Subject: Guide robot for reception halls

Hello,

We run reception desks in hotels, clinics and event halls. We need a wheeled robot with a screen head that greets visitors, answers questions, walks them to the right room and hands out leaflets and drinks. We expect to take 200 a year.

It works indoors on level floors, polished stone included, with ramps up to 1:12 and door sills up to 5 mm. Our queue lanes are 600 mm wide, so it may be at most 500 mm wide, 550 mm deep and 1,350 mm tall. Two people carry it into the van: 50 kg at most. It should keep up with a walker at 1 m/s, run six hours on a charge and stop short of descending stairs. Our docks suit 25.6 V batteries and press three contacts at its back, 88, 101 and 114 mm above the floor.

The screen should measure at least 8 inches, with its middle 950 to 1,200 mm up. The face must turn 40 degrees to each side, 20 degrees up and 10 degrees down, with no gap that traps a finger (ISO 13854). A locked compartment must take A4 sheets lying flat, and 5 kg.

People lean on these things. Count on 300 N down on the shoulders, 60 N sideways on the head without the robot falling over, and 150 N of pull at the locked compartment. We also want a stop button that works without software.

One technician should be able to change the battery or a circuit board on site in 15 minutes, with the robot standing.

We are aiming at a build cost of about 4,000 euros each, and can put about 90,000 euros into tools for the whole robot. How and where it is made is up to you.

Kind regards,
Head of visitor services

The designer's answer:

## What visitors and floors ask of it

I plan for 48 kg, or 471 N. Three cases size the robot:

- **Push at the head:** 60 N at 1.07 m is 64 N m of tipping moment.
- **Ramp:** 53 kg with a full shelf needs 43 N for the 1:12 slope, 27 N for 0.5 m/s² and 10 N for rolling. That is 40 N per wheel, or 2.8 N m at a 70 mm radius.
- **Six hours:** I estimate 55 W, so 330 Wh. A 25.6 V, 20 Ah pack holds 512 Wh.

## Staying upright and keeping grip

| Choice | Taken | Alternative, and why it loses |
|---|---|---|
| Wheels | Two sprung drive wheels amidships, four castors | Rigid drive wheels hang 7.4 mm in the air at the foot of a 1:12 ramp |
| Support | Castors at four corners, 178 mm out | With one castor 180 mm ahead, the tipping edge passes 136 mm from the centre |
| Chassis plate | 6 mm steel, 8.3 kg | Aluminium loses 5.4 kg, and 8 N m against tipping |
| Large covers | Vacuum-formed | Injection moulds this large would use up the tooling budget |
| Head drive | Servo beside each axis, 2:1 gears | A servo on the pan axis blocks the cables' way |

The 7.4 mm follows from the trailing castors, which touch the floor 157 mm ahead of the axle and 203 mm behind it: 157 × 203 / 360 / 12. The suspension drops 12 mm and rises 8 mm, so it also clears the crest, with 0.6 mm to spare.

The base is 498 mm wide, so that covers formed a millimetre too large on each side still keep to 500. Only 51 mm are left on each side for steering in a queue lane. A 454 mm base would leave 73, but its castors would stand 22 mm further in and hold 10 N m less against tipping.

The worst case from the side is a push while both castors of that side trail inboard and touch the floor 155 mm out. The robot's weight then holds 471 × 0.155 = 73 N m. The lean that the springs allow takes about 5 away, and the drive wheel, which stands further out, adds about 9. That makes 77 N m against 64. At the head's top, 1.2 m up, the same push asks 72. Without the 4 kg steel ballast under the chassis plate only 71 would be held. The margin is small, so a tipping test must settle it.

A push from the front or back can meet castors that touch the floor 157 mm out, with no drive wheel beyond them. Then 471 × 0.157 = 74 N m, less about 12 for the nod, leaves 62 against 64. On a level floor the standing robot rolls off at 29 N instead, but with the stop pressed 62 / 1.07 = 58 N can tip it.

## Drive wheels on springs

Each wheel is a bought 24 V hub motor, 140 mm across, rated 3 N m against the 2.8 needed. It runs at 165 rpm, or 1.2 m/s.

A milled carrier slides on two 12 mm ground posts in 57 mm ball bushes. Long bushes are needed because the wheel stands 45 mm outboard of the posts. Two springs of 2.95 N/mm, pressed in by 22 mm, give 130 N. With about 30 N of its own weight, each wheel carries 160 N, so the drive wheels bear about 68% of the robot. At the ramp's foot 116 N is left. At a friction of 0.4 that still grips with 46 N, against the 40 N needed. Pressed in by 19 mm, the springs would leave a grip of only 39 N.

Threaded seats move each spring by 6 mm either way. One turn of both changes a wheel's load by 6 N.

## A head that turns, with its cables inside

Both axes use the same bus servo, limited to 2 N m, with gears of 36 and 72 teeth. Each axis gets 4 N m at its peak and is rated at 2. I estimate that the head's weight asks 0.4 N m in tilt.

The neck shaft has a 16 mm bore for the head's and the tilt servo's leads. Its two 6805 bearings sit 34 mm apart between centres. The 60 N push puts 60 × 215.5 / 34 = 380 N on the upper one, which is small for that bearing.

If the push lands on the face, 85 mm ahead of the pan axis, it makes 5.1 N m, more than the servo holds. A 6 mm dowel in an arc slot then stops the head. The tilt has the same kind of stop. The throat is cut so that 25 mm remain to the neck at both tilt stops, and a cloth gaiter closes it inside.

## Leaflets behind a locked front

Two 20 × 40 mm profiles carry the torso and leave 310 mm between them. The sheet compartment is 303 mm wide inside, and 300 mm between the rims of its lower tray, so A4 lies flat with its 297 mm side across.

The door's skin is stiffened by a welded frame of box tube. A solenoid bolt locks it, and a cord behind the rear hatch releases it without power. Two lids and a duct keep the leads out of the bays.

## Making 200 a year

The tooling budget decides the covers. Eight formed covers come from six simple tools; the front and rear base shells share one. Only the small head, neck and collar parts are moulded, in five moulds. The frame needs only drilling and tapping jigs.

| Pieces | Material | Process | What it asks of the shape |
|---|---|---|---|
| Base, torso, door, side panels, slot liner | ABS, 3 mm | Vacuum forming, routing | Draft, large radii |
| Head shells, ears, neck cover, collar | ABS, mostly 2.5 mm | Injection moulding | Even walls, draft |
| Face plate | Acrylic, 3 mm | Laser cutting | Flat |
| Chassis plate, ballast plate | Steel S235, 6 and 10 mm | Laser cutting, tapping | Flat |
| Deck, floor and top plates | Aluminium 6061, 4 mm | Laser cutting, tapping | Flat |
| Posts, uprights | Aluminium 6063 profile | Sawing, tapping | Square ends |
| Guide posts | Hardened shaft steel | Facing, tapping | Ground surface kept |
| Carriers, neck cheeks | Aluminium 6061 | Milling | Work from few sides |
| Neck housing and shaft; tilt shaft | Aluminium 6061; stainless 303 | Turning | Bearing seats |
| 72-tooth gears | Steel C45 | Turning, hobbing | Free run-out |
| Compartment | Aluminium 5052, 1.5 mm | Bending, spot welding | Flanges |
| Brackets, control box | Aluminium 5052 or steel DC01 | Laser cutting, bending | One thickness each |

Motors, servos, castors, battery, computers, sensors, screen and lock are bought.

## Power, stopping and leads

One contact of the stop button opens the motor controller's enable wire. The other drops the motor relay and the servo supply. Neither needs a processor.

While the robot stands on a level floor, the motor controller holds each wheel with no more than 0.7 N m. A slow pull at the door then rolls it off at 2 × 0.7 / 0.07 + 9 = 29 N instead of tipping it.

Four drop sensors look 30 degrees down from 373 mm and meet the floor about 600 mm beyond the castors. I estimate 400 mm to stop.

The motor leads have free loops at the suspension, and the head's leads at the neck. The main harnesses run down behind the compartment.

## Building and reaching it

The ballast is screwed under the chassis plate first. Castors, wheel units and posts follow, then the deck, torso frame and neck. The tilt gears are tried in the open before the neck cover goes on. Torso shells, compartment, door and head follow, then control box, battery and base shells.

The battery slides out forwards behind a gate with two screws. The control box opens to the back. Each is reached with one base shell off; the torso's board lies behind a hatch.

## Check against the brief

| Target | Verdict |
|---|---|
| 500 × 550 × 1,350 mm | Met: 498 × 486 × 1,208; about 1,230 high with the face up |
| 50 kg | To be weighed: about 48 with the ballast; the wheel brakes come on top and may add 2. A longer base against tipping would add about 1.7 more, which the ballast then has to give up. The model has no handles, so where two people grip it has to be worked out |
| 1 m/s | Met: 1.2 |
| Six hours | Met by calculation: 512 Wh against 330 |
| Ramp 1:12 | Met for torque, 2.8 N m against 3 rated and 8 at peak, and for wheel travel, 7.4 mm against 8. Grip suffices at a friction of 0.4, which has yet to be measured on polished stone. Missed for standing on it: there is no holding brake |
| Sill 5 mm | To be tested |
| Stairs | To be tested |
| Dock contacts, 25.6 V | Met: strips at 88, 101 and 114 mm, 25.6 V battery |
| Screen | Met: 8.9 inches, middle at 1,070 mm |
| Face angles | Met: 48 each side, 26 up, 11 down |
| Finger gap | Met only as drawn: 25 mm at both tilt stops, against 25 asked. The throat must be cut wider by the tolerances of mouldings and stops |
| A4 flat | Met: 300 × 267 mm in the tray for 297 × 210 |
| Drinks | Room for them: 238 mm high above the shelf, 121 in the tray. A holder that keeps them upright on the move isn't in the model yet and has to be designed |
| 5 kg | To be tested; 50 × 303 / 8 over 100 mm³ gives 19 MPa in the shelf |
| 300 N on shoulders | To be tested; 300 × 330 / 4 over 550 mm³ gives 45 MPa in the top plate |
| 60 N at head | Not yet shown from the side: 77 N m held with both castors of that side trailing inboard, against 64, but 72 at the head's top is too close for an estimated mass. Missed from the front or back with the stop pressed: 62 held against 64. The tipping test is still to be done |
| 150 N pull | Strength to be tested. Missed for tipping: 150 N at the bolt, 0.74 m up, makes 111 N m. The robot holds 471 × 0.157 = 74, less about 12 once its springs let it nod, so 62. A slow pull rolls it off at 29 N. A tug that keeps up 150 N can still tip it: with the centre of mass 0.33 m up, 111 − (150 − 29) × 0.33 = 71 N m remain. With the stop pressed, the braked wheels let it tip from 62 / 0.74 = 84 N |
| Stop without software | Met: its two contacts open the enable wire and drop the motor relay |
| 15-minute service | To be tested |
| 4,000 and 90,000 euros | Not costed; formed covers, shared tools and cut plates serve both, but a priced parts list and tool quotes must show it |

Other trade-offs:

- There is no holding brake. The stopped robot creeps on a ramp, and switched off it rolls freely, so it must not be left on one. Each drive wheel needs a spring-applied brake with a hand release, for more than 55 × 9.81 / 12 × 0.07 / 2 = 1.6 N m, that still slips before a slow push at the head tips the robot, so under (58 − 9) / 2 × 0.07 = 1.7. That is too narrow a band for a brake; the longer base below tips at 78 / 1.07 = 73 N and allows 2.2. Where it fits at the hub motor, and how a hand reaches its release, has to be worked out.
- A hard tug at the door can tip the robot, and so can a push at the head from the front or back with the stop pressed. Castors 30 mm further to the front and back would hold 471 × 0.187 = 88 N m, less 10 for the nod. That leaves 78, enough for the push at the head too. The longer plates and covers weigh about 1.7 kg more, so the ballast must shrink by as much to keep to 50 kg. They also ask for 187 × 233 / 420 / 12 = 8.6 mm of wheel travel, where the suspension rises 8. That travel has to be worked out, and how the wheels give way with the stop pressed.
- The soft suspension lets it lean at a light push and nod in a hard stop.
- Without power the head may nod to its stop.
- The door's free edge may sag by about 1.4 mm once the shell has crept. The bolt rises 10 mm, so it still passes through the strike.

The wheel brakes and the remedy for a hard tug are not yet in the model that follows. Both hold up its release: without them the robot can fall on a visitor or roll away.

design.py (build123d, millimetres) builds the pieces and their assembly, and ends with product, the parts list, where each made piece names the folder of its shop programs. Its other words: bodies: what moves as one, the first standing still; joins: how the copies of a body hold; joints: a tree, each at 0 in the pose drawn; stops: copies that meet at the end of a range; loops: pins that close a linkage; couples: gears, screws, belts and cables; followers: pushed along until they touch; rolls: how it runs on the floor; springs: their two ends; cables: drawn only; order: each copy with the way it comes from, and how far; show: about six seconds of the product at work; along: threaded on before the wire is fixed; slings: cloth or cord fast to two bodies; carries: the load of its use; yearly: how many are made in a year; spec: the ratings, loads, sizes and flows of such a product; drives: what moves each axis. Part 1 of 5:

FILE: design.py
"""Reception guide robot with a screen head. The front is -y; the origin lies on the floor between the drive wheels."""

import functools
import math

from build123d import *


# ---------------------------------------------------------------- outer sizes
WALL = 3  # formed ABS covers
SEAM = 1.2
BOND, PROUD = 0.1, 0.04  # glue line; what forming adds to a wall
ROUTED_R = 4.2  # inside corners of routed openings
PAST = 16  # a forming tool runs on so far past the parting
PLAN_DRAFT = 2.6  # the covers narrow toward front and back

BASE_Z0, BASE_Z1, BASE_LEAN = 35, 308, 3
BASE_HALF_W, BASE_HALF_D, BASE_R = 249, 229, 62  # at the knee
KNEE_Z, KNEE_R = 53, 24  # the skirt tucks in below the knee
RIM_Z, RIM_R, RIM_SLOPE = 295, 8, 35
BULGE, BULGE_X, BULGE_BLEND = 14, (100, 128), (116, 148)  # over each castor
SONAR_Z, SONAR_X, SONAR_SIDE_Y, SONAR_CORNER_Z, SONAR_D, SONAR_PITCH = 278, 98, -72, 270, 16, 24
BASE_CAMERA_Z, CAMERA_WINDOW = 220.5, (63, 15)
ISLAND_Y, ISLAND_W, ISLAND_D, ISLAND_R, ISLAND_DRAFT = 76, 284, 184, 32, 5  # behind the lidar

HEM_Z, SHOULDER_Z = 352, 911
TORSO_HALF_W, TORSO_HALF_D, TORSO_R = 213, 215, 68  # at the hem
SIDE_LEAN, CHEST_LEAN, BACK_LEAN, TOP_FALL = 2.2, 3, 6, 6
DOOR_TOP, DOOR_GAP, DOOR_EDGE_ANGLE = 836, 4, 50  # the door reaches so far round each corner
HINGE_Z, HINGE_LEAF, HINGE_PAD, KNUCKLE_D, HINGE_PIN_D, HINGE_PLAY = (404, 700), 12, 40, 7, 3, (0.05, 2)
POCKET_X, POCKET_Z, POCKET_W, POCKET_H, POCKET_R = 119, 501, 110, 50, 12
PORT_Z, PORT_D = 543, 19
PANEL_Z0, PANEL_L, PANEL_W, PANEL_TOP_R, PANEL_LOW_R = 503, 387, 190, 85, 16
PANEL_PROUD, PANEL_SET, PANEL_TILT, PANEL_DRAFT, PANEL_EDGE_R = 7, 198, 5.5, 3, 6
STOP_Z, POWER_Z, SOCKET_Z, FITTING_ANGLE, FITTING_D = 822, 786, 488, 19, 16  # on the right rear corner
HATCH_Z, HATCH, HATCH_R, HATCH_LAP = 640, (180, 130), 12, 12  # service hatch in the back

NECK_Y, NECK_W, NECK_D, NECK_R, NECK_TOP, NECK_FOOT_D = -45, 124, 60, 26, 1020, 130  # its top lies in the gaiter
NECK_RECESS_W, NECK_RECESS_Z, NECK_RECESS = 62, 932, 1.2
COLLAR_W, COLLAR_FRONT, COLLAR_BACK, COLLAR_R, COLLAR_TOP, COLLAR_CAMERA_Z = 140, -168, 56, 55, 914, 897
TILT_Z = 1070
FACE_Y, FACE_W, FACE_H, FACE_R, FACE_CROWN, FACE_T = -130, 241, 202, 58, 4, 3
BUMP_W, BUMP_TOP, BUMP_SLANT, BUMP_R, BUMP_BLEND = 82, 1203, 12, 7, 6
SCREEN_W, SCREEN_H = 191.5, 119.7
LENS_AT, LENS_RING_D, MIC_AT, LIGHT_AT, LIGHT_D = (15, 1170), 22, (-33, 1166), (15, 1190), 3
MOULDED = 2.5  # wall of the moulded covers
INSIDE_R, OUTSIDE_R = MOULDED / 2, 1.5 * MOULDED  # where two of their walls meet
HEAD_PARTING, HEAD_BACK, HEAD_BACK_R, HEAD_TAPER = FACE_Y + 19, 62, 46, 4  # the back
HOOD_L, HOOD_R, HOOD_RISE, HOOD_DRAFT, HOOD_END_R = 115, 255, 2, 1.5, 6  # behind the camera bump
THROAT_W, THROAT_FRONT, THROAT_BACK = NECK_W + 4, NECK_Y - 76, NECK_Y + 99  # 25 from the neck at either tilt stop, as ISO 13854 asks for fingers
EAR_D, EAR_H = 82, 11

# ---------------------------------------------------------------- inner sizes, all
PLATE = 4
EDGE_BREAK = 0.3  # round the chassis and floor plates, where a hand reaches them
PITCH = {3: 0.5, 4: 0.7, 5: 0.8, 6: 1}  # metric coarse
CLEAR = {3: 3.4, 4: 4.5, 5: 5.5, 6: 6.6}
STANDOFF_HOLE, NUT_HOLE = 4.2, 5.4  # M3 clinch standoff or nut, M4 clinch nut
ADJUST = 2  # slots set the pan gears' mesh, the strike and the base lugs by so much each way
WIDE_HOLE, LARGE_WASHER = 6, (12, 4.3, 1)  # a cover's M4 screws float 1 each way under ISO 7093 washers

WHEEL_D, WHEEL_W, TRACK, AXLE_D, AXLE_FLAT = 140, 45, 414, 16, 6.5  # 5.5-inch hub motor
AXLE_Z = WHEEL_D / 2
CASTOR_D, CASTOR_W, CASTOR_H, CASTOR_PLATE, CASTOR_HOLES, CASTOR_TRAIL = 50, 20, 70, 60, 48, 23  # 50 mm plate castor
CASTOR_X, CASTOR_Y = 178, 180
CHASSIS_T, CHASSIS_W, CHASSIS_D, CHASSIS_R = 6, 456, 436, 40
BALLAST_T, BALLAST_W, BALLAST_D = 10, 234, 220  # 4 kg against tipping
CHASSIS_Z0, CHASSIS_Z1 = CASTOR_H, CASTOR_H + CHASSIS_T
POST_L, POST_X, POST_Y, PROFILE, PROFILE_SCREW = 178, 150, 108, 20, 5  # slot-6 frame profile
DECK_Z0 = CHASSIS_Z1 + POST_L
DECK_Z1, DECK_W, DECK_D = DECK_Z0 + PLATE, 438, 410

GUIDE_X, GUIDE_Y, GUIDE_D = 162, 44, 12
DROOP, BUMP, STOP_T = 12, 8, 2
CARRIER_T, CARRIER_L, CARRIER_H, CARRIER_BELLY, CARRIER_WAIST, CAP_T, CAP_SCREW_Y = 30, 118, 60, 44, 20, 8, 15
CARRIER_Z0 = CHASSIS_Z1 + STOP_T + DROOP
CARRIER_Z1 = CARRIER_Z0 + CARRIER_H
BUSH_D, BUSH_L, BUSH_PLAY, BUSH_LIP_D = 21, 57, 0.04, 13  # long linear ball bush
SPRING_D, SPRING_WIRE, SPRING_COILS, SPRING_L, SPRING_FREE = 26, 2.2, 6, 43, 65
SLEEVE_Z0, SPRING_SEAT_Z = CARRIER_Z1 + BUMP + STOP_T, CARRIER_Z1 + SPRING_L
SLEEVE_D, SLEEVE_PITCH, SLEEVE_PILOT_D, SLEEVE_RELIEF, SPRING_ADJUST = 20, 1, 18, 3, 6  # M20 x 1: a turn of both seats changes a wheel's load by 6 N
RING_NUT_D, RING_NUT_H = 27, 3.5

BATTERY_Y, BATTERY_W, BATTERY_L, BATTERY_H, PAD_T, FOAM_T = -45, 150, 240, 105, 4, 6
STRAP_Y, STRAP_L, STRAP_W, STRAP_T, STRAP_PLAY = -75, 90, 60, 2, 1  # a tunnel that the battery slides into
STRAP_Z1 = CHASSIS_Z1 + BATTERY_H + STRAP_PLAY + STRAP_T
GATE_Y, GATE_Z, GATE_W, GATE_H, GATE_SCREW_X = BATTERY_Y - BATTERY_L / 2 - PAD_T, 150, 194, 40, 88
FUSE_AT, FUSE_CASE, FUSE_POLE, FUSE_EAR = (-58, -180), (30, 40, 14), 9.6, 22  # under the deck, over the battery's plug
BOX_Y, BOX_Z, BOX_W, BOX_H, BOX_SIDE, BOX_RIM, BOX_T = POST_Y + PROFILE / 2, 180, 330, 116, 50, 16, 1.5  # upright on the rear posts, open to the back
STANDOFF_L, BOARD_T = 8, 1.6
BASE_BOARD_X, BASE_BOARD = -75, (160, 100)
COMPUTER_X, COMPUTER = 85, (140, 90)
FAN_OUT, FAN_HOLES = 28, 32  # 40 mm fan
DRIVER_Y, DRIVER = 130, (150, 97)
LAMP_Y, LAMP_BOARD, LAMP_SCREW_X = -200, (190, 20), 88
BLOCK_Y0, BLOCK_T, BLOCK_W, BLOCK_H = 206, 20, 90, 48
STRIP_Z, STRIP_L, STRIP_W, STRIP_T, STRIP_SCREW_X = (88, 101, 114), 80, 8, 4, 30
CONTACT_SLEEVE, CONTACT_PROUD = (5, 3.2, 15), 0.2  # brass sleeves stand proud of the block, so a strip's screws clamp metal only
WASHER_M3, SPRING_WASHER, TERMINAL_T = (7, 3.2, 0.5), (6.2, 3.6, 0.8), 0.75
SWITCH_X, SWITCH_Y, SWITCH_Z, SWITCH_D, SWITCH_THROW = -80, 202, 104, 12, 30  # the battery's main switch

LINER_Z0, LIDAR_Y, LIDAR_D, LIDAR_H, LIDAR_HOLES = DECK_Z1 + 45, -78, 76, 41, 44
LIDAR_Z = LINER_Z0 - 1
RISER_D, RISER_L = 22, 96
FLOOR_Z0 = DECK_Z1 + RISER_L
FLOOR_Z1, FLOOR_W, FLOOR_D = FLOOR_Z0 + PLATE, 394, 412
UPRIGHT_X, UPRIGHT_L = 165, 484
TOP_Z0 = FLOOR_Z1 + UPRIGHT_L
TOP_Z1 = TOP_Z0 + PLATE
BRACKET_T = 2
LUG_W, LUG_FOOT, LUG_PAD, LUG_HOLE, LUG_HANG, LUG_NUT = 30, 34, 26, 26, 22, 13
LOW_LUG_Y, HIGH_LUG_Y, TORSO_LUG_Y = 96, 126, (50, 115)
SHOULDER_X, SHOULDER_Y = 104, 55
LAP_W, LAP_L, LAP_T, BASE_LAP_Z, TORSO_LAP_Z = 24, 115, 1.5, (58, 177), 370  # strips behind the side seams
DROP_AT, DROP_DIP, DROP_SPLAY, DROP_UP = (143, 135), 30, 12, 16  # each looks out of the lidar's slot at the floor 600 before its castor; a stop from full speed takes 400

BIN_T, BIN_W, BIN_FRONT, BIN_BACK, BIN_Z1, BIN_FLANGE_X, BIN_LEG_W = 1.5, 306, -158, 90, 834, 168, 56  # the compartment, 303 wide inside for A4
UPRIGHT_FACE = UPRIGHT_X - PROFILE / 2
BIN_X0, BIN_X1, BIN_X = -UPRIGHT_FACE, BIN_W - UPRIGHT_FACE, BIN_W / 2 - UPRIGHT_FACE  # screwed to the left upright; 4 clear of the right one
WALL_HOLE, WALL_SLEEVE = 13, (8, 4.3, 10)  # the right wall floats on sleeves in grommets
ROOF_Z, ROOF_SCREWS, UNDERSIDE_Z, UNDERSIDE_SCREWS = 804, [(-162.5, 822), (162.5, 822)], 521.5, [(-58, 535), (58, 535)]  # two lids shut the leads off from the bays
TONGUE_X, TONGUE_W, LID_PLAY = 100, 20, 1
DUCT_Z, DUCT_H, DUCT_DEPTH = 711, 40, 22  # for the lock's lead and cord
TRAY_Z, TRAY_RIM, SHELF_Z, SHELF_FRONT = 400, 16, 566, -180
BUFFER_AT, BUFFER_D, BUFFER_L, BUFFER_STUD = (-120, 552), 15, 15, 13  # the shut door rests on it
EJECTOR_AT, EJECTOR_STROKE = (-85, 549), 20
PANEL_SCREW_Z, RIB_T = (535, 790), 12
FRAME_Z, FRAME_H, RAIL_L, STILE_X, TUBE = 569, 356, 232, 38, (25, 15, 1.5)  # the door's box frame
HINGE_POST_Z, HINGE_POST_L = 608, 440  # the same tube behind the hinges, from over the torso's lug to its shoulder
PAD_TURN = 90 - PLAN_DRAFT - DOOR_EDGE_ANGLE  # a hinge leaf's pad reaches from the seam to the end of the torso's corner
RAIL_HOLES, RAIL_HOLE_D = [(-104, 13), (-66, 13)], 6
RIVET_NUT_D, RIVET_NUT_BODY, RIVET_NUT_HEAD, RIVET_NUT_HT, RIVET_NUT_L, RIVET_NUT_TL, RIVET_NUT_NECK = 4, 5.9, 9, 1, 11, 4.5, 4.7  # M4, flat head
DOOR_SWING, STAY_ANCHOR, STAY_W, STAY_T, STAY_PIN_D, STAY_BRACKET_T = 100, (62, 55), 16, 2, 6, 3
STAY_SLEEVES, STAY_WASHER = (12, 2.5), (12, 6.4, 1.6)  # the sleeves at the anchor and at the door
STAY_SPRING_D, STAY_SPRING_WIRE, STAY_SPRING_COILS, STAY_SPRING_FREE = 9, 0.8, 3, 11  # 10 N on the stay's washers: 0.3 N m holds the door at any angle
STAY_SPRING_L = STAY_SLEEVES[0] - STAY_T - 2 * STAY_WASHER[2]
BOLT_AT, BOLT_STROKE, LOCK_TOP, LOCK_BACK, STRIKE_T = (-140, -135), 10, 744, 20, 2
SPEAKER_X, SPEAKER_Z, SPEAKER, SPEAKER_CONE, SPEAKER_HOLES, SPEAKER_GAP, GASKET_T = 45, 780, 66, 56, 53, 3.5, 5
TORSO_BOARD = (120, 70)

PAN_BEARING, TILT_BEARING = (25, 37, 7), (12, 24, 6)  # 6805 and 6901
PAN_SEAT_D, TILT_SEAT_D = PAN_BEARING[1] - 0.012, TILT_BEARING[1] - 0.012  # press seats
HOUSING_H, HOUSING_D, HOUSING_PILOT_D, HOUSING_PCD, HOUSING_THREAD = 46, 66, 42, 56, 10
PAN_Z = TOP_Z1 + HOUSING_H  # top of the upper bearing
LOWER_BEARING_Z = TOP_Z1 + 5
SHAFT_BORE, SHAFT_SHOULDER_D, TURNTABLE_D, TURNTABLE_T = 16, 28, 68, 8
TURNTABLE_Z, COLLAR_BORE = COLLAR_TOP + 1, 118  # the collar goes on over the tilt shaft
CHEEK_X, CHEEK_T, CHEEK_W, CHEEK_SCREW_Y, NECK_SCREW_Y = 18, 8, 36, 10, 21.5
TILT_SHAFT_X, TILT_COLLAR_D, TILT_FLATS = 55, 15, 8
MODULE, PINION_TEETH, GEAR_TEETH, GEAR_W, BACKLASH = 1, 36, 72, 8, 0.08  # 32 MPa in the teeth at the servo's torque limit
GEAR_CENTRES = MODULE * (PINION_TEETH + GEAR_TEETH) / 2
HUB_D, HUB_L, CROSS_PIN_D, GEAR_FLATS = 24, 12, 4, 44  # of the tilt gear; the neck cover passes over its flats
PAN_RANGE, TILT_RANGE = (-48, 48), (-11, 26)  # from stop to stop
PAN_STOP_R, TILT_STOP_R, STOP_PIN_D, STOP_PIN_L, STOP_SLOT_W, STOP_SLOT_DEPTH = 26, 22, 6, 20, 6.6, 6
STOP_PIN_HOLE = STOP_PIN_D - 0.02  # press fit
SERVO_CASE, SERVO_AXIS, SERVO_UP, SERVO_DOWN, SERVO_EAR_T, SERVO_SPLINE = (40.4, 20), 10.1, 10, 26.7, 2.5, 5.9  # standard servo
SERVO_GEAR = 16.6  # from the ears to the middle of the pinion
SERVO_SEAT, SERVO_WAY = 0.1, (58, 22)  # the tilt servo's play in its cheek, half of what the backlash takes up; its way through the other cheek
PAN_GEAR_Z = TURNTABLE_Z - TURNTABLE_T - GEAR_W / 2
SERVO_Z = PAN_GEAR_Z - SERVO_GEAR
TILT_GEAR_X = CHEEK_X - SERVO_EAR_T + SERVO_GEAR
WEB_Y, DISPLAY = FACE_Y + 13, (204, 134, 5)
HEAD_BOARD, HEAD_FLANGE_Y = (96, 72), 0
GAITER_Z0, GAITER_Z1, GAITER_T, GAITER_W, GAITER_FRONT, GAITER_BACK, GAITER_HEM = 1010, 1031, 0.8, 140, NECK_Y - 62, NECK_Y + 89, 7

LOW = (Align.CENTER, Align.CENTER, Align.MIN)
HIGH = (Align.CENTER, Align.CENTER, Align.MAX)
SIDES = (-1, 1)


def sin(degrees):
    return math.sin(math.radians(degrees))


def cos(degrees):
    return math.cos(math.radians(degrees))


def tan(degrees):
    return math.tan(math.radians(degrees))


def both(*points):
    """Each point and its twin on the other side of x = 0."""
    return [(side * p[0], *p[1:]) for p in points for side in SIDES]


def four(x, y):
    return both((x, -y), (x, y))


def room(x0, x1, y0, y1, z0, z1):
    """A box between these limits."""
    return Solid.make_box(x1 - x0, y1 - y0, z1 - z0, Plane((x0, y0, z0)))


def front_plane(y):
    """Sketch x is x, sketch y is z, and the normal points to the front."""
    return Plane.XZ.offset(-y)


# ---------------------------------------------------------------- the skin
def base_section(z, inset, bulge, wall):
    """Plan of the base's front half at one height."""
    r = BASE_R - inset
    front = inset - BASE_HALF_D
    centre = Vector(BASE_HALF_W - BASE_R / cos(PLAN_DRAFT) - (BASE_HALF_D - BASE_R + bulge) * tan(PLAN_DRAFT), BASE_R - BASE_HALF_D - bulge)
    side = centre + Vector(r * cos(PLAN_DRAFT), -r * sin(PLAN_DRAFT))
    back = Vector(side.X + (PAST - side.Y) * tan(PLAN_DRAFT), PAST)
    x0, x1 = (x + wall / 4 for x in BULGE_X)
    with BuildSketch(Plane.XY.offset(z)) as plan:
        with BuildLine():
            Line((-back.X, PAST), back)
            Line((-x0, front), (x0, front))
            for s in SIDES:
                Bezier((s * x0, front), (s * (x0 + x1) / 2, front), (s * (x0 + x1) / 2, front - bulge), (s * x1, front - bulge))
                Line((s * x1, front - bulge), (s * centre.X, front - bulge))
                ThreePointArc((s * centre.X, front - bulge), (s * (centre.X + r * cos(45)), centre.Y - r * sin(45)), (s * side.X, side.Y))
                Line((s * side.X, side.Y), (s * back.X, PAST))
        make_face()
    return plan.sketch


def base_inset(z):
    return (z - KNEE_Z) * tan(BASE_LEAN)


@functools.cache
def base_body(wall=0):
    """The base's front half as one solid; with a wall, the room inside it."""
    knee = [(KNEE_Z - (KNEE_R - wall) * sin(a), KNEE_R - (KNEE_R - wall) * cos(a), BULGE) for a in range(52, -1, -13)]
    run_out = [(knee[0][0] - 16, knee[0][1] + 16 * tan(52), BULGE), knee[0]]
    z0, z1 = (z - wall / 4 for z in BULGE_BLEND)
    blend = [(z := z0 + (z1 - z0) * k / 6, base_inset(z) + wall, BULGE * (1 + cos(30 * k)) / 2) for k in range(7)]
    rim = [(RIM_Z + (RIM_R - wall) * sin(a), base_inset(RIM_Z) + RIM_R - (RIM_R - wall) * cos(a), 0) for a in [(90 - RIM_SLOPE) * k / 4 for k in range(5)]]
    flange = [rim[-1], (rim[-1][0] + 40 * tan(RIM_SLOPE), rim[-1][1] + 40, 0)]
    with BuildPart() as base:
        for rows in (run_out, knee, [knee[-1], blend[0]], blend, [blend[-1], rim[0]], rim, flange):
            loft([base_section(*row, wall) for row in rows], clean=False)
    return base.part


def side_x(y, z):
    """The torso's outer side face."""
    return TORSO_HALF_W - (z - HEM_Z) * tan(SIDE_LEAN) - abs(y) * tan(PLAN_DRAFT)


def chest_y(z, lean=CHEST_LEAN):
    return (z - HEM_Z) * tan(lean) - TORSO_HALF_D


@functools.cache
def torso_body(lean, wall=0):
    """Half of the torso, facing -y, as one solid; with a wall, the room inside it. It runs on below the hem."""
    faces = [((0, -TORSO_HALF_D, HEM_Z), (0, -1, tan(lean))), ((0, 0, SHOULDER_Z), (0, -tan(TOP_FALL), 1))]
    faces += [((s * TORSO_HALF_W, 0, HEM_Z), (s, -tan(PLAN_DRAFT), tan(SIDE_LEAN))) for s in SIDES]
    with BuildPart() as torso:
        add(room(-250, 250, -250, PAST, HEM_Z - 30, SHOULDER_Z + 30))
        for point, outward in faces:
            split(bisect_by=Plane(point, z_dir=outward).offset(-wall), keep=Keep.BOTTOM)
        fillet([e for e in torso.edges() if e.center().Y < 0 and e.center().Z > HEM_Z], TORSO_R - wall)
    return torso.part


def corner_frame(z, lean=CHEST_LEAN):
    """On the axis of the torso's right front corner: z runs up that axis, -y is the chest's normal."""
    def centre(h):
        y = chest_y(h, lean) + TORSO_R / cos(lean)
        return Vector(side_x(y, h) - TORSO_R / cos(SIDE_LEAN) / cos(PLAN_DRAFT), y, h)
    up = (centre(z + 1) - centre(z)).normalized()
    return Plane(centre(z), x_dir=Vector(0, cos(lean), -sin(lean)).cross(up), z_dir=up)


def door_edge(z):
    """The seam beside the door, on the right."""
    return corner_frame(z).from_local_coords((TORSO_R * sin(DOOR_EDGE_ANGLE), -TORSO_R * cos(DOOR_EDGE_ANGLE), 0))


def chest_plane(z, lean=CHEST_LEAN):
    """On the middle of the chest at that height, its normal outward."""
    return Plane((0, chest_y(z, lean), z), (1, 0, 0), (0, -cos(lean), sin(lean)))


def door_outline(plane, grow, run_on=0):
    """The door's seam as seen on a plane before the chest, grown by so much, with a notch at each hinge."""
    low, high = (plane.to_local_coords(door_edge(z)) for z in (HEM_Z - run_on, DOOR_TOP))
    with BuildSketch(plane) as outline:
        Polygon(*[(s * (at.X + grow), at.Y + math.copysign(DOOR_GAP / 2, grow) * (at is high)) for s, at in ((1, low), (1, high), (-1, high), (-1, low))], align=None)
        fillet(outline.vertices().group_by(Axis.Y)[-1], 6 + grow)
        for z in HINGE_Z:
            at = plane.to_local_coords(door_edge(z))
            with Locations(Location((at.X + (-5 if grow > 0 else 4.5), at.Y), SIDE_LEAN)):
                RectangleRounded(18 if grow > 0 else 22, 2 * HINGE_LEAF + 10, ROUTED_R, mode=Mode.ADD if grow > 0 else Mode.SUBTRACT)
    return outline.sketch


PANEL_FRAME = Plane((PANEL_SET, 0, PANEL_Z0), x_dir=(0, 1, 0), z_dir=(cos(PANEL_TILT), 0, sin(PANEL_TILT)))  # the right side panel's rim


def panel_outline(height, inset):
    inset += height * tan(PANEL_DRAFT)
    with BuildSketch(Plane.XY.offset(height)) as outline:
        with Locations((0, PANEL_L / 2)):
            Rectangle(PANEL_W - 2 * inset, PANEL_L - 2 * inset)
        fillet(outline.vertices().group_by(Axis.Y)[0], PANEL_LOW_R - inset)
        fillet(outline.vertices().group_by(Axis.Y)[-1], PANEL_TOP_R - inset)
    return outline.sketch


@functools.cache
def panel_body(wall=0):
    """A side panel as one solid, rim on z = 0; its face follows the torso's side and shoulder."""
    r, knee_z = TORSO_R - wall, SHOULDER_Z - TORSO_R
    x = side_x(0, knee_z) + PANEL_PROUD - TORSO_R
    with BuildSketch(Plane.XZ) as flank:
        Polygon((x, 400), (x + r + (knee_z - 400) * tan(SIDE_LEAN), 400), (x + r - r * tan(SIDE_LEAN), knee_z + r), (x - 1, knee_z + r), align=None)
        fillet(flank.vertices().group_by(Axis.Y)[-1].sort_by(Axis.X)[-1], r)
    with BuildPart() as panel:
        loft([panel_outline(-12, wall), panel_outline(45, wall)], ruled=True)
        extrude(PANEL_FRAME.to_local_coords(flank.sketch), amount=PANEL_W, both=True, mode=Mode.INTERSECT)
        face = [f for f in panel.faces() if f.normal_at().Z > 0.3]
        fillet([e for f in face for e in f.edges() if sum(e in g.edges() for g in face) == 1], PANEL_EDGE_R - wall)
    return panel.part


def face_outline(y, inset):
    """The head across y, without the camera bump: four crowned sides and round corners."""
    sag = 2 * FACE_CROWN
    with BuildSketch(Plane((0, y, TILT_Z), (1, 0, 0), (0, -1, 0))) as outline:
        Rectangle(2 * FACE_W, 2 * FACE_H)
        for turn, out, along in ((0, FACE_W, FACE_H), (90, FACE_H, FACE_W), (180, FACE_W, FACE_H), (270, FACE_H, FACE_W)):
            r = ((along / 2 - sag) ** 2 + sag ** 2) / (2 * sag)
            with Locations(Rot(0, 0, turn) * Pos(r - out / 2, 0)):
                Circle(r - inset, mode=Mode.INTERSECT)
        fillet(outline.vertices(), FACE_R - inset)
    return outline.sketch


def bump_outline(y, inset):
    foot = TILT_Z + 50
    w = BUMP_W / 2 - inset
    with BuildSketch(front_plane(y)) as outline:
        spread = (BUMP_TOP - inset - foot) * tan(BUMP_SLANT)
        Polygon((w + spread, foot), (w, BUMP_TOP - inset), (-w, BUMP_TOP - inset), (-w - spread, foot), align=None)
        fillet(outline.vertices().group_by(Axis.Y)[-1], max(BUMP_R - inset, 2))
    return outline.sketch


def blended_outline(y, inset):
    """The face's outline, with the bump blended into it."""
    with BuildSketch(front_plane(y)) as outline:
        for part in (face_outline, bump_outline):
            add(front_plane(y).to_local_coords(part(y, inset)))
        fillet([v for v in outline.vertices() if BUMP_W / 2 - RIM < abs(v.X) < BUMP_W / 2 + 3 * RIM and v.Y < BUMP_TOP - 2 * BUMP_R], BUMP_BLEND + inset)
    return outline.sketch


def face_body(y0, inset0, y1, inset1):
    """The face's outline with its bump, from one inset at y0 to another at y1."""
    with BuildPart() as slab:
        loft([blended_outline(y0, inset0), blended_outline(y1, inset1)], ruled=True)
    return slab.part


RIM = 5  # the head's shells stand so far outside the face plate at their parting


@functools.cache
def head_body(wall=0):
    """The head behind its parting as one solid; with a wall, the room inside it."""
    inset, back = wall - RIM, HEAD_BACK - wall
    with BuildPart() as hood:
        loft([bump_outline(HEAD_PARTING, inset), bump_outline(HEAD_PARTING + HOOD_L, inset + HOOD_L * tan(HOOD_DRAFT))], ruled=True)
        with BuildSketch(Plane.YZ):  # the hood falls away to the back
            with Locations((FACE_Y, BUMP_TOP + RIM + HOOD_RISE - HOOD_R)):
                Circle(HOOD_R - wall)
        extrude(amount=BUMP_W, both=True, mode=Mode.INTERSECT)
        add(room(-BUMP_W, BUMP_W, HEAD_PARTING, HEAD_PARTING + HOOD_L - wall, TILT_Z + 60, BUMP_TOP + 10), mode=Mode.INTERSECT)
        fillet(hood.faces().sort_by(Axis.Y)[-1].edges().sort_by(Axis.X)[::3], HOOD_END_R - wall)
        fillet(hood.faces().filter_by(GeomType.CYLINDER).sort_by(SortBy.AREA)[-1].edges(), OUTSIDE_R - wall)
    with BuildPart() as head:
        loft([face_outline(HEAD_PARTING, inset), face_outline(back, inset + (back - HEAD_PARTING) * tan(HEAD_TAPER))], ruled=True)
        fillet(head.edges().group_by(Axis.Y)[-1], HEAD_BACK_R - wall)
        add(hood.part)
        fillet([e for e in head.edges(Select.NEW) if e.center().Y > HEAD_PARTING + 1], INSIDE_R + wall)
    return head.part


def collar_outline(z, inset):
    inset -= (COLLAR_TOP - z) * tan(1)
    with BuildSketch(Plane.XY.offset(z)) as plan:
        with Locations((0, (COLLAR_FRONT + COLLAR_BACK) / 2)):
            RectangleRounded(COLLAR_W - 2 * inset, COLLAR_BACK - COLLAR_FRONT - 2 * inset, COLLAR_R - inset)
    return plan.sketch


@functools.cache
def collar_body(wall=0):
    """The collar as one solid; with a wall, the room inside it. It stands on the top plate and rises through the shoulders."""
    with BuildPart() as collar:
        loft([collar_outline(TOP_Z1, wall), collar_outline(COLLAR_TOP - wall, wall)], ruled=True)
        fillet(collar.edges().group_by(Axis.Z)[-1], 5 - wall)
    return collar.part


# ---------------------------------------------------------------- where things sit, hidden places
HALF_TURN = Rot(0, 0, 180)


def shifted(points, dx, dy):
    return [(x + dx, y + dy) for x, y in points]


def corners(size, edge=5):
    """The four screw holes of a board."""
    return four(size[0] / 2 - edge, size[1] / 2 - edge)


def base_front_plane(x, z):
    """On the base's front face, its normal outward."""
    return Plane((x, base_inset(z) - BASE_HALF_D, z), (1, 0, 0), (0, -cos(BASE_LEAN), sin(BASE_LEAN)))


def base_side_x(y, z):
    return BASE_HALF_W - base_inset(z) - abs(y) * tan(PLAN_DRAFT)


def sonar_planes():
    """The six twin sensors of the front shell: two ahead, two upright in the corners, two aside."""
    planes = []
    for s in SIDES:
        r = BASE_R - base_inset(SONAR_CORNER_Z)
        x, y = BASE_HALF_W - BASE_R - (BASE_HALF_D - BASE_R) * tan(PLAN_DRAFT), BASE_R - BASE_HALF_D
        out = Vector(s * cos(45), -sin(45), tan(BASE_LEAN))
        aside = Vector(s, -tan(PLAN_DRAFT), tan(BASE_LEAN))
        planes += [
            base_front_plane(s * SONAR_X, SONAR_Z),
            Plane((s * (x + r * cos(45)), y - r * sin(45), SONAR_CORNER_Z), out.cross(Vector(0, 0, 1)).cross(out), out),
            Plane((s * base_side_x(SONAR_SIDE_Y, SONAR_Z), SONAR_SIDE_Y, SONAR_Z), Vector(0, 0, 1).cross(aside), aside),
        ]
    return planes


def lug_place(x, y, z, gap):
    """A lug whose pad lies that gap inside a side wall at x."""
    side, end = math.copysign(1, x), math.copysign(1, y)
    return Pos(x - side * (WALL + gap + 0.01), y, z) * Rot(0, 0, 90 - side * 90 + side * end * PLAN_DRAFT)


def lap_place(side, x, z, lean):
    """A strip inside the seam of a side wall at x."""
    return Rot(0, 0, 90 - side * 90) * Location((x - WALL - BOND - 0.01, 0, z), (0, -lean, 0))


def lug_hole(place):
    at = (place * Pos(-LUG_HOLE, 0)).position
    return at.X, at.Y


def fitting_plane(z):
    """On the torso's right rear corner, its normal outward."""
    corner = corner_frame(z, BACK_LEAN)
    out = corner.x_dir * cos(FITTING_ANGLE) - corner.y_dir * sin(FITTING_ANGLE)
    back = lambda v: Vector(v.X, -v.Y, v.Z)
    return Plane(back(corner.origin + out * TORSO_R), back(corner.z_dir), back(out))


def hinge_plane(z):
    """On the door's hinge line: z up the line, x outward."""
    corner = corner_frame(z)
    out = corner.x_dir * sin(DOOR_EDGE_ANGLE) - corner.y_dir * cos(DOOR_EDGE_ANGLE)
    return Plane(corner.origin + out * KNUCKLE_R, out, corner.z_dir)


KNUCKLE_R = TORSO_R + KNUCKLE_D / 2 + 0.3
SONAR_PLANES = sonar_planes()
REAR_SONAR = base_front_plane(0, SONAR_Z)  # before the rear shell is turned round
BASE_LUGS = [lug_place(s * base_side_x(y, z), end * y, z, PROUD) for y, z in ((LOW_LUG_Y, CHASSIS_Z1), (HIGH_LUG_Y, DECK_Z1)) for end in SIDES for s in SIDES]
LOW_LUG_SCREWS, HIGH_LUG_SCREWS = ([lug_hole(p) for p in lugs] for lugs in (BASE_LUGS[:4], BASE_LUGS[4:]))
LUG_FACE = Plane((LUG_NUT * tan(BASE_LEAN), 0, -LUG_NUT), (0, 1, 0), (cos(BASE_LEAN), 0, sin(BASE_LEAN)))  # on a base lug's pad, at its nut
COVER_PLANES = [Plane(place * LUG_FACE.offset(WALL + 2 * PROUD).location) for place in BASE_LUGS]  # the base's shells are screwed on from outside
TORSO_LUGS = [lug_place(s * side_x(y, FLOOR_Z1), end * y, FLOOR_Z1, BOND) for end in SIDES for y in TORSO_LUG_Y for s in SIDES]
LAPS = [lap_place(s, base_side_x(0, z), z, BASE_LEAN) for z in BASE_LAP_Z for s in SIDES] + [lap_place(s, side_x(0, TORSO_LAP_Z), TORSO_LAP_Z, SIDE_LEAN) for s in SIDES]
DROPS = [Location((x, y, FLOOR_Z1), (0, 0, 180 * (y > 0) - math.copysign(DROP_SPLAY, x * y))) for x, y in four(*DROP_AT)]  # each looks along its -y
DROP_FACE = Plane((0, 0, BRACKET_T / 2), (0, -sin(DROP_DIP), cos(DROP_DIP)), (0, cos(DROP_DIP), sin(DROP_DIP))).location * Pos(DROP_UP, 0, BRACKET_T / 2)
DROP_FEET, DROP_EARS = both((12, 16)), [(0, -14), (0, 14)]

# The door's frame stands square to the hinge line: x across, y inward from the door's skin, z up that line.
DOOR_FRAME = Plane(chest_plane(FRAME_Z).offset(-WALL - BOND).origin, corner_frame(FRAME_Z).x_dir, corner_frame(FRAME_Z).z_dir)
RAIL_FACE = (FRAME_H + TUBE[1]) / 2 + RIVET_NUT_HT  # on the rivet nuts' heads
STAY_EYE, STAY_Z = (-RAIL_HOLES[1][0], RAIL_HOLES[1][1]), -RAIL_FACE - (STAY_SLEEVES[1] + STAY_T) / 2
STAY_SEAT = DOOR_FRAME.location * Pos(*STAY_ANCHOR, STAY_Z - STAY_WASHER[2])
STAY_FOOT = Plane((STAY_SEAT.position.X, STAY_SEAT.position.Y, FLOOR_Z1), (DOOR_FRAME.z_dir.X, DOOR_FRAME.z_dir.Y, 0), (0, 0, 1)).location  # x points where the hinge line leans
STAY_FEET = [(29, -11), (29, 11)]


def stay_reach(swing):
    """From the stay's eye on the door to its anchor on the frame."""
    hinge = DOOR_FRAME.to_local_coords(hinge_plane(FRAME_Z).origin)
    return Vector(STAY_ANCHOR) - hinge - (Vector(STAY_EYE) - hinge).rotate(Axis.Z, swing)


def in_plan(places, points):
    return [tuple((place * Pos(*p)).position)[:2] for place in places for p in points]


CASTORS = four(CASTOR_X, CASTOR_Y)
CASTOR_BOLTS = [p for x, y in CASTORS for p in shifted(four(CASTOR_HOLES / 2, CASTOR_HOLES / 2), x, y)]
POSTS, GUIDES = four(POST_X, POST_Y), [(s * GUIDE_X, y) for s in SIDES for y in (-GUIDE_Y, GUIDE_Y)]
STRAP_SCREWS = shifted(four(BATTERY_W / 2 + 17, STRAP_L / 2 - 12), 0, STRAP_Y)
GATE_SCREWS = both((GATE_SCREW_X, GATE_Z))  # x and z
FUSE_SCREW = (FUSE_AT[0] - FUSE_EAR, FUSE_AT[1])
DRIVER_SCREWS = shifted(four(70, 28), 0, DRIVER_Y)
LAMP_SCREWS = both((LAMP_SCREW_X, LAMP_Y))
BLOCK_SCREWS = both((15, BLOCK_Y0 + 5))
BALLAST_SCREWS = four(108, 100)  # beside the battery's strap
SWITCH_FEET = shifted(both((13, 9.5)), SWITCH_X, SWITCH_Y)
BOX_SCREWS = four(POST_X, 33)  # in the control box, seen from behind, as are the next two
BASE_BOARD_SCREWS, COMPUTER_SCREWS = shifted(corners(BASE_BOARD), -BASE_BOARD_X, 0), shifted(corners(COMPUTER), -COMPUTER_X, 0)
RISERS = shifted(four(115, 64), 0, ISLAND_Y)
LINER_SCREWS = both((120, -140), (165, 140))
LIDAR_FEET = shifted(four(50, 18), 0, LIDAR_Y)
CAMERA_EARS = both((22, 32))  # across and behind a depth camera's window
BASE_CAMERA_Y = base_inset(BASE_CAMERA_Z) - BASE_HALF_D
UPRIGHT_SCREWS = four(UPRIGHT_X, PROFILE / 2)
SHOULDER_SCREWS = four(SHOULDER_X, SHOULDER_Y)
COLLAR_SCREWS = both((COLLAR_W / 2 + 8, -105), (COLLAR_W / 2 + 8, -5))
HOUSING_SCREWS = shifted(four(HOUSING_PCD / 2 * cos(45), HOUSING_PCD / 2 * sin(45)), 0, NECK_Y)
SERVO_EARS = [(x - SERVO_CASE[0] / 2 + SERVO_AXIS, y) for x, y in four(24.75, 5)]
PAN_SERVO_Y = NECK_Y - GEAR_CENTRES
SERVO_FEET = [(x, PAN_SERVO_Y) for x in (-59, 47)]
SERVO_HAT_X, SERVO_HAT_HALF = (SERVO_FEET[0][0] + SERVO_FEET[1][0]) / 2, 39
SPEAKER_FEET = both((30, 134))
TORSO_BOARD_SCREWS = shifted(corners(TORSO_BOARD), 0, HATCH_Z)  # x and z
HATCH_SCREWS = corners(HATCH, 10)
LOCK_SCREWS = [(BOLT_AT[1] + 6, z) for z in (LOCK_TOP - 44, LOCK_TOP - 10)]  # y and z
CHEEK_SCREWS = four(CHEEK_X + CHEEK_T / 2, CHEEK_SCREW_Y)
WEB_SCREWS = shifted(four(42, 78), 0, TILT_Z)  # x and z, as are the next four
GAITER_SCREWS = both((75, TILT_Z - 78))
LENS_SCREWS = shifted(both((14, 0)), *LENS_AT)
MIC_SCREWS = shifted(both((9, 0)), MIC_AT[0] + 3, MIC_AT[1])
WELL_SCREWS = shifted(four(TILT_SHAFT_X + 14, 20), 0, TILT_Z)
FAN_SCREWS = four(FAN_HOLES / 2, FAN_HOLES / 2)
SPEAKER_SCREWS = [p for s in SIDES for p in shifted(four(SPEAKER_HOLES / 2, SPEAKER_HOLES / 2), s * SPEAKER_X, 0)]
CLIP_D, HARNESS_D, CLIP_T, CLIP_LEG = 5, 8, 1.2, 8  # P-clips for one lead and for two
MOTOR_LEAD_X, CLIP_Y, HARNESS_CLIP_Y, HARNESS_POST = GUIDE_X - 37.5, 92, -7.5, 20  # on the chassis and under the top plate
SUPPLY_D, SUPPLY_CLIP_Y = 3.6, (-80, 30)  # the battery's leads, 2.5 mm2, under the deck
SUPPLY_X = FUSE_AT[0] - FUSE_POLE - SUPPLY_D / 2
CLIP_SCREWS, HARNESS_SCREW = both((MOTOR_LEAD_X + CLIP_D / 2 + CLIP_LEG, CLIP_Y)), (HARNESS_D / 2 + CLIP_LEG, HARNESS_CLIP_Y)
SUPPLY_SCREWS = [(SUPPLY_X - HARNESS_D / 2 - CLIP_LEG, y) for y in SUPPLY_CLIP_Y]

CHASSIS_TAPS = {4: DRIVER_SCREWS + LOW_LUG_SCREWS + STRAP_SCREWS + CLIP_SCREWS + SWITCH_FEET, 3: LAMP_SCREWS}
DECK_TAPS = {4: LINER_SCREWS + LIDAR_FEET + HIGH_LUG_SCREWS + SUPPLY_SCREWS + [FUSE_SCREW], 3: shifted(CAMERA_EARS, 0, BASE_CAMERA_Y)}
TORSO_LUG_SCREWS = [lug_hole(p) for p in TORSO_LUGS]
FLOOR_TAPS = {4: TORSO_LUG_SCREWS + in_plan(DROPS, DROP_FEET) + in_plan([STAY_FOOT], STAY_FEET)}
TOP_TAPS = {4: COLLAR_SCREWS + SERVO_FEET + [HARNESS_SCREW]}

BASE_PLUGS = {"battery": (69, 22), "motors": (69, -22), "socket": (49, 41), "charge": (31, 41), "button": (16, 42), "stop": (1, 42), "torso": (-21, 41), "computer": (-42, 42), "fan": (-58, 42),
              "link": (-72, 18), "sonar": (-72, -6), "pack": (-72, -24), "bus": (16, -42), "lamp": (1, -42), "drop 1": (-14, -42), "drop 2": (-44, -42), "drop 3": (-29, -42), "drop 4": (-59, -42)}
TORSO_PLUGS = {"supply": (-36, 26), "left speaker": (-13, 28), "right speaker": (13, 28), "data": (35, 28),
               "lock": (-44, -28), "camera": (-31, -28), "tilt": (-18, -28), "head": (-4, -27), "pan": (10, -28), "range": (23, -28), "door": (35, -28)}
MOTOR_PEGS = [(-3, -6.2), (-3, 6.2)]  # of the motors' socket
LAMP_PLUG = (-72, 0)
LAMP_HOLE, BIN_HOLES, GROMMET_HOLE = (-112, -128), [(0, PORT_Z), (BOLT_AT[0], DUCT_Z)], 14  # for the leads of the lamp, of range sensor and ejector, and of the lock


# ---------------------------------------------------------------- features
def holes(points, d):
    with Locations(*points):
        Circle(d / 2, mode=Mode.SUBTRACT)


def slots(points):
    """For M4 screws, along y."""
    with Locations(*points):
        SlotCenterToCenter(2 * ADJUST, CLEAR[4], rotation=90, mode=Mode.SUBTRACT)


def threads(taps):
    for d, points in taps.items():
        holes(points, d)


def window(at, w, h, r):
    with Locations(at):
        RectangleRounded(w, h, r, mode=Mode.SUBTRACT)


def drill(plane, points, d, depth):
    """Holes into the face that the plane lies on."""
    with Locations(*[plane.location * Pos(*p) for p in points]):
        Cylinder(d / 2, depth, align=HIGH, mode=Mode.SUBTRACT)


def tap_drill(d, depth):
    """Diameter and depth of the hole under a blind thread."""
    return d - PITCH[d], depth + 4 * PITCH[d]


def blind(plane, points, d, depth):
    """Holes that end in the drill's point."""
    drill(plane, points, d, depth)
    with Locations(*[plane.location * Pos(*p, -depth) for p in points]):
        Cone(0, d / 2, 0.3 * d, align=HIGH, mode=Mode.SUBTRACT)


def tap(plane, points, d, depth):
    """Blind threads, with the drill's hole below them."""
    drill(plane, points, d, depth)
    blind(plane, points, *tap_drill(d, depth))


def under(z):
    """A face that looks down; its y is the product's -y."""
    return Plane((0, 0, z), (1, 0, 0), (0, 0, -1))


def folded(plane, points, t):
    """The section of a sheet whose middle runs through the points, bent at an inside radius of t."""
    with BuildSketch(plane) as section:
        with BuildLine():
            FilletPolyline(*points, radius=1.5 * t)
        trace(line_width=t)
    return section.sketch


def hat(half, foot, height, t):
    """The middle line of a hat section that stands on 0."""
    right = [(half + t / 2, height - t / 2), (half + t / 2, t / 2), (half + foot, t / 2)]
    return [(-x, z) for x, z in right[::-1]] + right


def turned(points):
    """Revolves a half section (radius, z) about z."""
    with BuildSketch(Plane.XZ) as half:
        Polygon(*points, align=None)
    revolve(half.sketch, axis=Axis.Z)


def boss(plane, points, d, height):
    """Moulded bosses that rise from the plane, with draft; d is at the tip."""
    with Locations(*[plane.location * Pos(*p) for p in points]):
        Cone(d / 2 + height * tan(1), d / 2, height, align=LOW)


# ---------------------------------------------------------------- base covers
def base_skin():
    add(base_body())
    add(base_body(WALL), mode=Mode.SUBTRACT)
    add(room(-300, 300, -300, -SEAM / 2, BASE_Z0, BASE_Z1), mode=Mode.INTERSECT)
    for plane in COVER_PLANES:
        if plane.origin.Y < 0:
            drill(plane.offset(1), [(0, 0)], WIDE_HOLE, WALL + 2)


def sonar_holes(plane):
    drill(plane.offset(3), both((SONAR_PITCH / 2, 0)), SONAR_D, 9)


def camera_window(y, z, grow=0.5):
    with BuildSketch(front_plane(y)) as slot:
        with Locations((0, z)):
            SlotOverall(CAMERA_WINDOW[0] + 2 * grow, CAMERA_WINDOW[1] + 2 * grow)
    return slot.sketch


def rear_windows():
    with BuildSketch(front_plane(-200)) as openings:
        with Locations((0, STRIP_Z[1] + 1)):
            RectangleRounded(BLOCK_W + 4, BLOCK_H, ROUTED_R)
        with Locations((-SWITCH_X, SWITCH_Z)):
            RectangleRounded(26, 34, 6)
    return openings.sketch


def make_base_front():
    with BuildPart() as shell:
        base_skin()
        extrude(camera_window(-200, BASE_CAMERA_Z), amount=40, mode=Mode.SUBTRACT)
        for plane in SONAR_PLANES:
            sonar_holes(plane)
    return shell.part


def make_base_rear():
    """From the front shell's tool; drawn facing -y."""
    with BuildPart() as shell:
        base_skin()
        extrude(rear_windows(), amount=40, mode=Mode.SUBTRACT)
        sonar_holes(REAR_SONAR)
    return shell.part

@functools.cache
def liner_body(wall=0):
    """What lies under the slot liner's top face; with a wall, under its lower face."""
    z, height = LINER_Z0 + WALL - wall, 75
    with BuildPart() as liner:
        for rise in (0, height):
            inset = wall + (rise - wall) * tan(ISLAND_DRAFT)
            with BuildSketch(Plane.XY.offset(z + rise)):
                with Locations((0, ISLAND_Y)):
                    RectangleRounded(ISLAND_W - 2 * inset, ISLAND_D - 2 * inset, ISLAND_R - inset)
        loft(ruled=True)
        add(room(-234, 234, -212, 212, z - 12, z))
        fillet([e for e in liner.edges() if abs(e.center().Z - z) < 0.01 and max(abs(e.center().X), abs(e.center().Y)) < 200], 4 + wall)
        fillet(liner.edges().group_by(Axis.Z)[-1], 8 - wall)
    return liner.part


def liner_outline():
    """Just inside the rim of the base shells."""
    inset = 32
    w, d = BASE_HALF_W - inset, BASE_HALF_D - inset
    with BuildSketch(Plane.XY.offset(LINER_Z0 - 1)) as outline:
        narrow = w - d * tan(PLAN_DRAFT)
        Polygon((w, 0), (narrow, d), (-narrow, d), (-w, 0), (-narrow, -d), (narrow, -d), align=None)
        fillet([v for v in outline.vertices() if abs(v.Y) > 1], BASE_R - inset)
        holes([(0, LIDAR_Y)], LIDAR_D + 4)
        holes(LINER_SCREWS, CLEAR[4])
    return outline.sketch


def make_slot_liner():
    with BuildPart() as liner:
        add(liner_body())
        add(liner_body(WALL), mode=Mode.SUBTRACT)
        extrude(liner_outline(), amount=FLOOR_Z0 - LINER_Z0, mode=Mode.INTERSECT)
    return liner.part


def lug(lean, reach):
    """An angle inside a cover; its pad reaches so far up, and the pad's outer face passes through the origin."""
    t = BRACKET_T
    x = -t / 2 / cos(lean) - t / 2 * tan(lean)
    extrude(folded(Plane.XZ, [(-LUG_FOOT, t / 2), (x, t / 2), (x - reach * sin(lean), t / 2 + reach * cos(lean))], t), amount=LUG_W / 2, both=True)


def make_base_lug():
    """Screwed to a plate, its pad hanging over the edge."""
    with BuildPart() as angle:
        lug(BASE_LEAN, -LUG_HANG)
        with BuildSketch():
            with Locations((-LUG_HOLE, 0)):
                SlotCenterToCenter(2 * ADJUST, CLEAR[4])
        extrude(amount=BRACKET_T, mode=Mode.SUBTRACT)
        drill(LUG_FACE, [(0, 0)], NUT_HOLE, BRACKET_T)
    return angle.part


def make_torso_lug():
    """Bonded to its shell."""
    with BuildPart() as angle:
        lug(SIDE_LEAN, LUG_PAD)
        drill(Plane.XY.offset(BRACKET_T), [(-LUG_HOLE, 0)], WIDE_HOLE, BRACKET_T)
    return angle.part


def make_seam_strip():
    """Bonded behind a rear shell's edge, so that the front shell lies flush on it."""
    x, half = -LAP_T / 2 / cos(PLAN_DRAFT), LAP_W / 2
    with BuildPart() as strip:
        extrude(folded(Plane.XY, [(x - half * tan(PLAN_DRAFT), -half), (x, 0), (x - half * tan(PLAN_DRAFT), half)], LAP_T), amount=LAP_L, dir=(0, 0, 1))
    return strip.part


# ---------------------------------------------------------------- chassis, all
def make_chassis_plate():
    with BuildPart() as plate:
        with BuildSketch() as plan:
            RectangleRounded(CHASSIS_W, CHASSIS_D, CHASSIS_R)
            for s in SIDES:
                window((s * (TRACK / 2 + 23), 0), 100, WHEEL_D + 12, 6)
                window((s * GUIDE_X, 0), 84, CARRIER_BELLY + 8, 6)
            fillet([v for v in plan.vertices() if abs(v.X) > GUIDE_X and abs(v.Y) < WHEEL_D / 2 + 7 and (abs(v.X) > CHASSIS_W / 2 - 1 or abs(v.Y) < 30)], 3)
            holes(GUIDES + CASTOR_BOLTS + BALLAST_SCREWS, CLEAR[6])
            holes(POSTS, CLEAR[PROFILE_SCREW])
            holes(BLOCK_SCREWS, CLEAR[4])
            holes([LAMP_HOLE], GROMMET_HOLE)
            threads(CHASSIS_TAPS)
        extrude(amount=CHASSIS_T)
    return plate.part


def make_ballast_plate():
    """Screwed under the chassis plate, from above."""
    with BuildPart() as plate:
        with BuildSketch():
            RectangleRounded(BALLAST_W, BALLAST_D, 6)
            threads({6: BALLAST_SCREWS})
        extrude(amount=BALLAST_T)
    return plate.part


def make_deck_plate():
    with BuildPart() as plate:
        with BuildSketch() as plan:
            Rectangle(DECK_W, DECK_D)
            chamfer(plan.vertices(), 48)
            with Locations((0, DECK_D / 2)):  # the harnesses come down behind the boards
                Rectangle(264, 84, mode=Mode.SUBTRACT)
            fillet(plan.vertices(), 8)
            holes(GUIDES + RISERS, CLEAR[6])
            holes(POSTS, CLEAR[PROFILE_SCREW])
            window((0, ISLAND_Y), 150, 70, 15)  # air
            window((0, LIDAR_Y - 62), 110, 36, 12)
            threads(DECK_TAPS)
        extrude(amount=PLATE)
    return plate.part


def profile_section(cells):
    """Outline and hollows of a slot-6 frame profile of one or two 20 mm cells along y."""
    slot = [(10, -3.1), (8.2, -3.1), (8.2, -5.5), (6.6, -5.5), (4, -2.9), (4, 2.9), (6.6, 5.5), (8.2, 5.5), (8.2, 3.1), (10, 3.1)]
    reach = (cells - 1) * PROFILE / 2
    right = [(x, y + at) for at in sorted({-reach, reach}) for x, y in slot]
    top = [(-y, x + reach) for x, y in slot]
    half = right + [(10, 9 + reach), (9, 10 + reach)] + top + [(-9, 10 + reach), (-10, 9 + reach)]
    hollow = [(8.2, -2.7), (8.2, 2.7), (6, 2.7), (2.7, 6), (-2.7, 6), (-6, 2.7), (-8.2, 2.7)]
    return half + [(-x, -y) for x, y in half], [hollow + [(-8.2, -2.7), (-6, -2.7), (-2.7, -6), (2.7, -6), (6, -2.7)]] if reach else [], [(0, y) for y in sorted({-reach, reach})]


PROFILE_THREAD = 14


def frame_profile(cells, length):
    outline, hollows, cores = profile_section(cells)
    with BuildSketch() as section:
        Polygon(*outline, align=None)
        for hollow in hollows:
            Polygon(*hollow, align=None, mode=Mode.SUBTRACT)
        holes(cores, PROFILE_SCREW - PITCH[PROFILE_SCREW])
    extrude(section.sketch, amount=length)
    for end in (under(0), Plane.XY.offset(length)):
        drill(end, cores, PROFILE_SCREW, PROFILE_THREAD)


def make_base_post():
    with BuildPart() as post:
        frame_profile(1, POST_L)
    return post.part


def make_upright():
    with BuildPart() as upright:
        frame_profile(2, UPRIGHT_L)
        drill(Plane.YZ.offset(PROFILE / 2), [(0, z - FLOOR_Z1) for z in PANEL_SCREW_Z], CLEAR[4], PROFILE)
    return upright.part


POST_THREAD = 12


def post_section(d, length):
    return [(d / 2 - 0.5, 0), (d / 2, 0.5), (d / 2, length - 0.5), (d / 2 - 0.5, length)]


def tapped_post(section):
    length = section[-1][1]
    with BuildPart() as post:
        turned([(0, 0), *section, (0, length)])
        for end in (under(0), Plane.XY.offset(length)):
            tap(end, [(0, 0)], 6, POST_THREAD)
    return post.part


def make_guide_post():
    """Ground shaft; its screws are tightened with the carrier on it, which sets the pair parallel."""
    return tapped_post(post_section(GUIDE_D, POST_L))


def sleeve_section():
    """The spring sleeve's outside from the bottom up: bump stop and the spring's pilot, the thread for its seat, the thread's relief."""
    pilot, bar, top, (start, end) = SLEEVE_PILOT_D / 2, SLEEVE_D / 2, DECK_Z0 - SLEEVE_Z0, SLEEVE_THREAD
    return [(pilot - 0.5, 0), (pilot, 0.5), (pilot, start), (bar, start + bar - pilot), (bar, end), (pilot, end), (pilot, end + SLEEVE_RELIEF), (bar, end + SLEEVE_RELIEF), (bar, top - 0.5), (bar - 0.5, top)]


SLEEVE_BORE, SLEEVE_THREAD = GUIDE_D + 0.1, (SPRING_SEAT_Z - SLEEVE_Z0 - SPRING_ADJUST - 1, SPRING_SEAT_Z - SLEEVE_Z0 + 2 * RING_NUT_H + SPRING_ADJUST)


def make_spring_sleeve():
    with BuildPart() as sleeve:
        turned([(SLEEVE_BORE / 2, 0), *sleeve_section(), (SLEEVE_BORE / 2, DECK_Z0 - SLEEVE_Z0)])
    return sleeve.part


def make_riser():
    return tapped_post(post_section(RISER_D, RISER_L))


CAP_Z = AXLE_Z - AXLE_FLAT
CAP_THREAD = 16


def carrier_outline():
    """The wheel carrier from the side, about the axle."""
    z0, z1, foot = CARRIER_Z0 - AXLE_Z, CARRIER_Z1 - AXLE_Z, 0.5 - AXLE_FLAT
    tower, waist = 2 * GUIDE_Y - CARRIER_L / 2, z0 + CARRIER_WAIST
    right = [(CARRIER_BELLY / 2, foot), (CARRIER_BELLY / 2, z0), (CARRIER_L / 2, z0), (CARRIER_L / 2, z1), (tower, z1), (tower, waist)]
    with BuildSketch(Plane.YZ) as outline:
        Polygon(*right, *[(-y, z) for y, z in right[::-1]], align=None)
        fillet([v for v in outline.vertices() if foot < v.Y - 1 < waist and abs(v.X) < CARRIER_BELLY], 6.5)
        fillet([v for v in outline.vertices() if abs(v.X) > CARRIER_BELLY or v.Y > z1 - 1], 2)
        with Locations((0, -10)):
            SlotCenterToCenter(20, AXLE_D + 0.04, rotation=90, mode=Mode.SUBTRACT)
    return outline.sketch


def make_wheel_carrier():
    with BuildPart() as carrier:
        extrude(carrier_outline(), amount=CARRIER_T / 2, both=True)
        seat = (BUSH_D + BUSH_PLAY) / 2
        with Locations(*[under(CARRIER_Z0 - AXLE_Z).location * Pos(0, s * GUIDE_Y) for s in SIDES]):
            CounterBoreHole(BUSH_LIP_D / 2, seat, BUSH_L)
            Cone(seat, seat + 0.4, 0.4, align=HIGH, mode=Mode.SUBTRACT)
        tap(under(0.5 - AXLE_FLAT), [(0, s * CAP_SCREW_Y) for s in SIDES], 6, CAP_THREAD)
    return carrier.part


def make_axle_cap():
    with BuildPart() as cap:
        with BuildSketch():
            RectangleRounded(CARRIER_T - 2, CARRIER_BELLY + 4, 3)
            holes([(0, s * CAP_SCREW_Y) for s in SIDES], CLEAR[6])
        extrude(amount=CAP_T)
    return cap.part


def ring(outside, bore, height):
    with BuildPart() as tube:
        Cylinder(outside / 2, height, align=LOW)
        Hole(bore / 2)
    return tube.part


def make_wheel_spring():
    return ring(SPRING_D, SPRING_D - 2 * SPRING_WIRE, SPRING_L)


def make_stop_washer():
    return ring(18, GUIDE_D - 0.2, STOP_T)
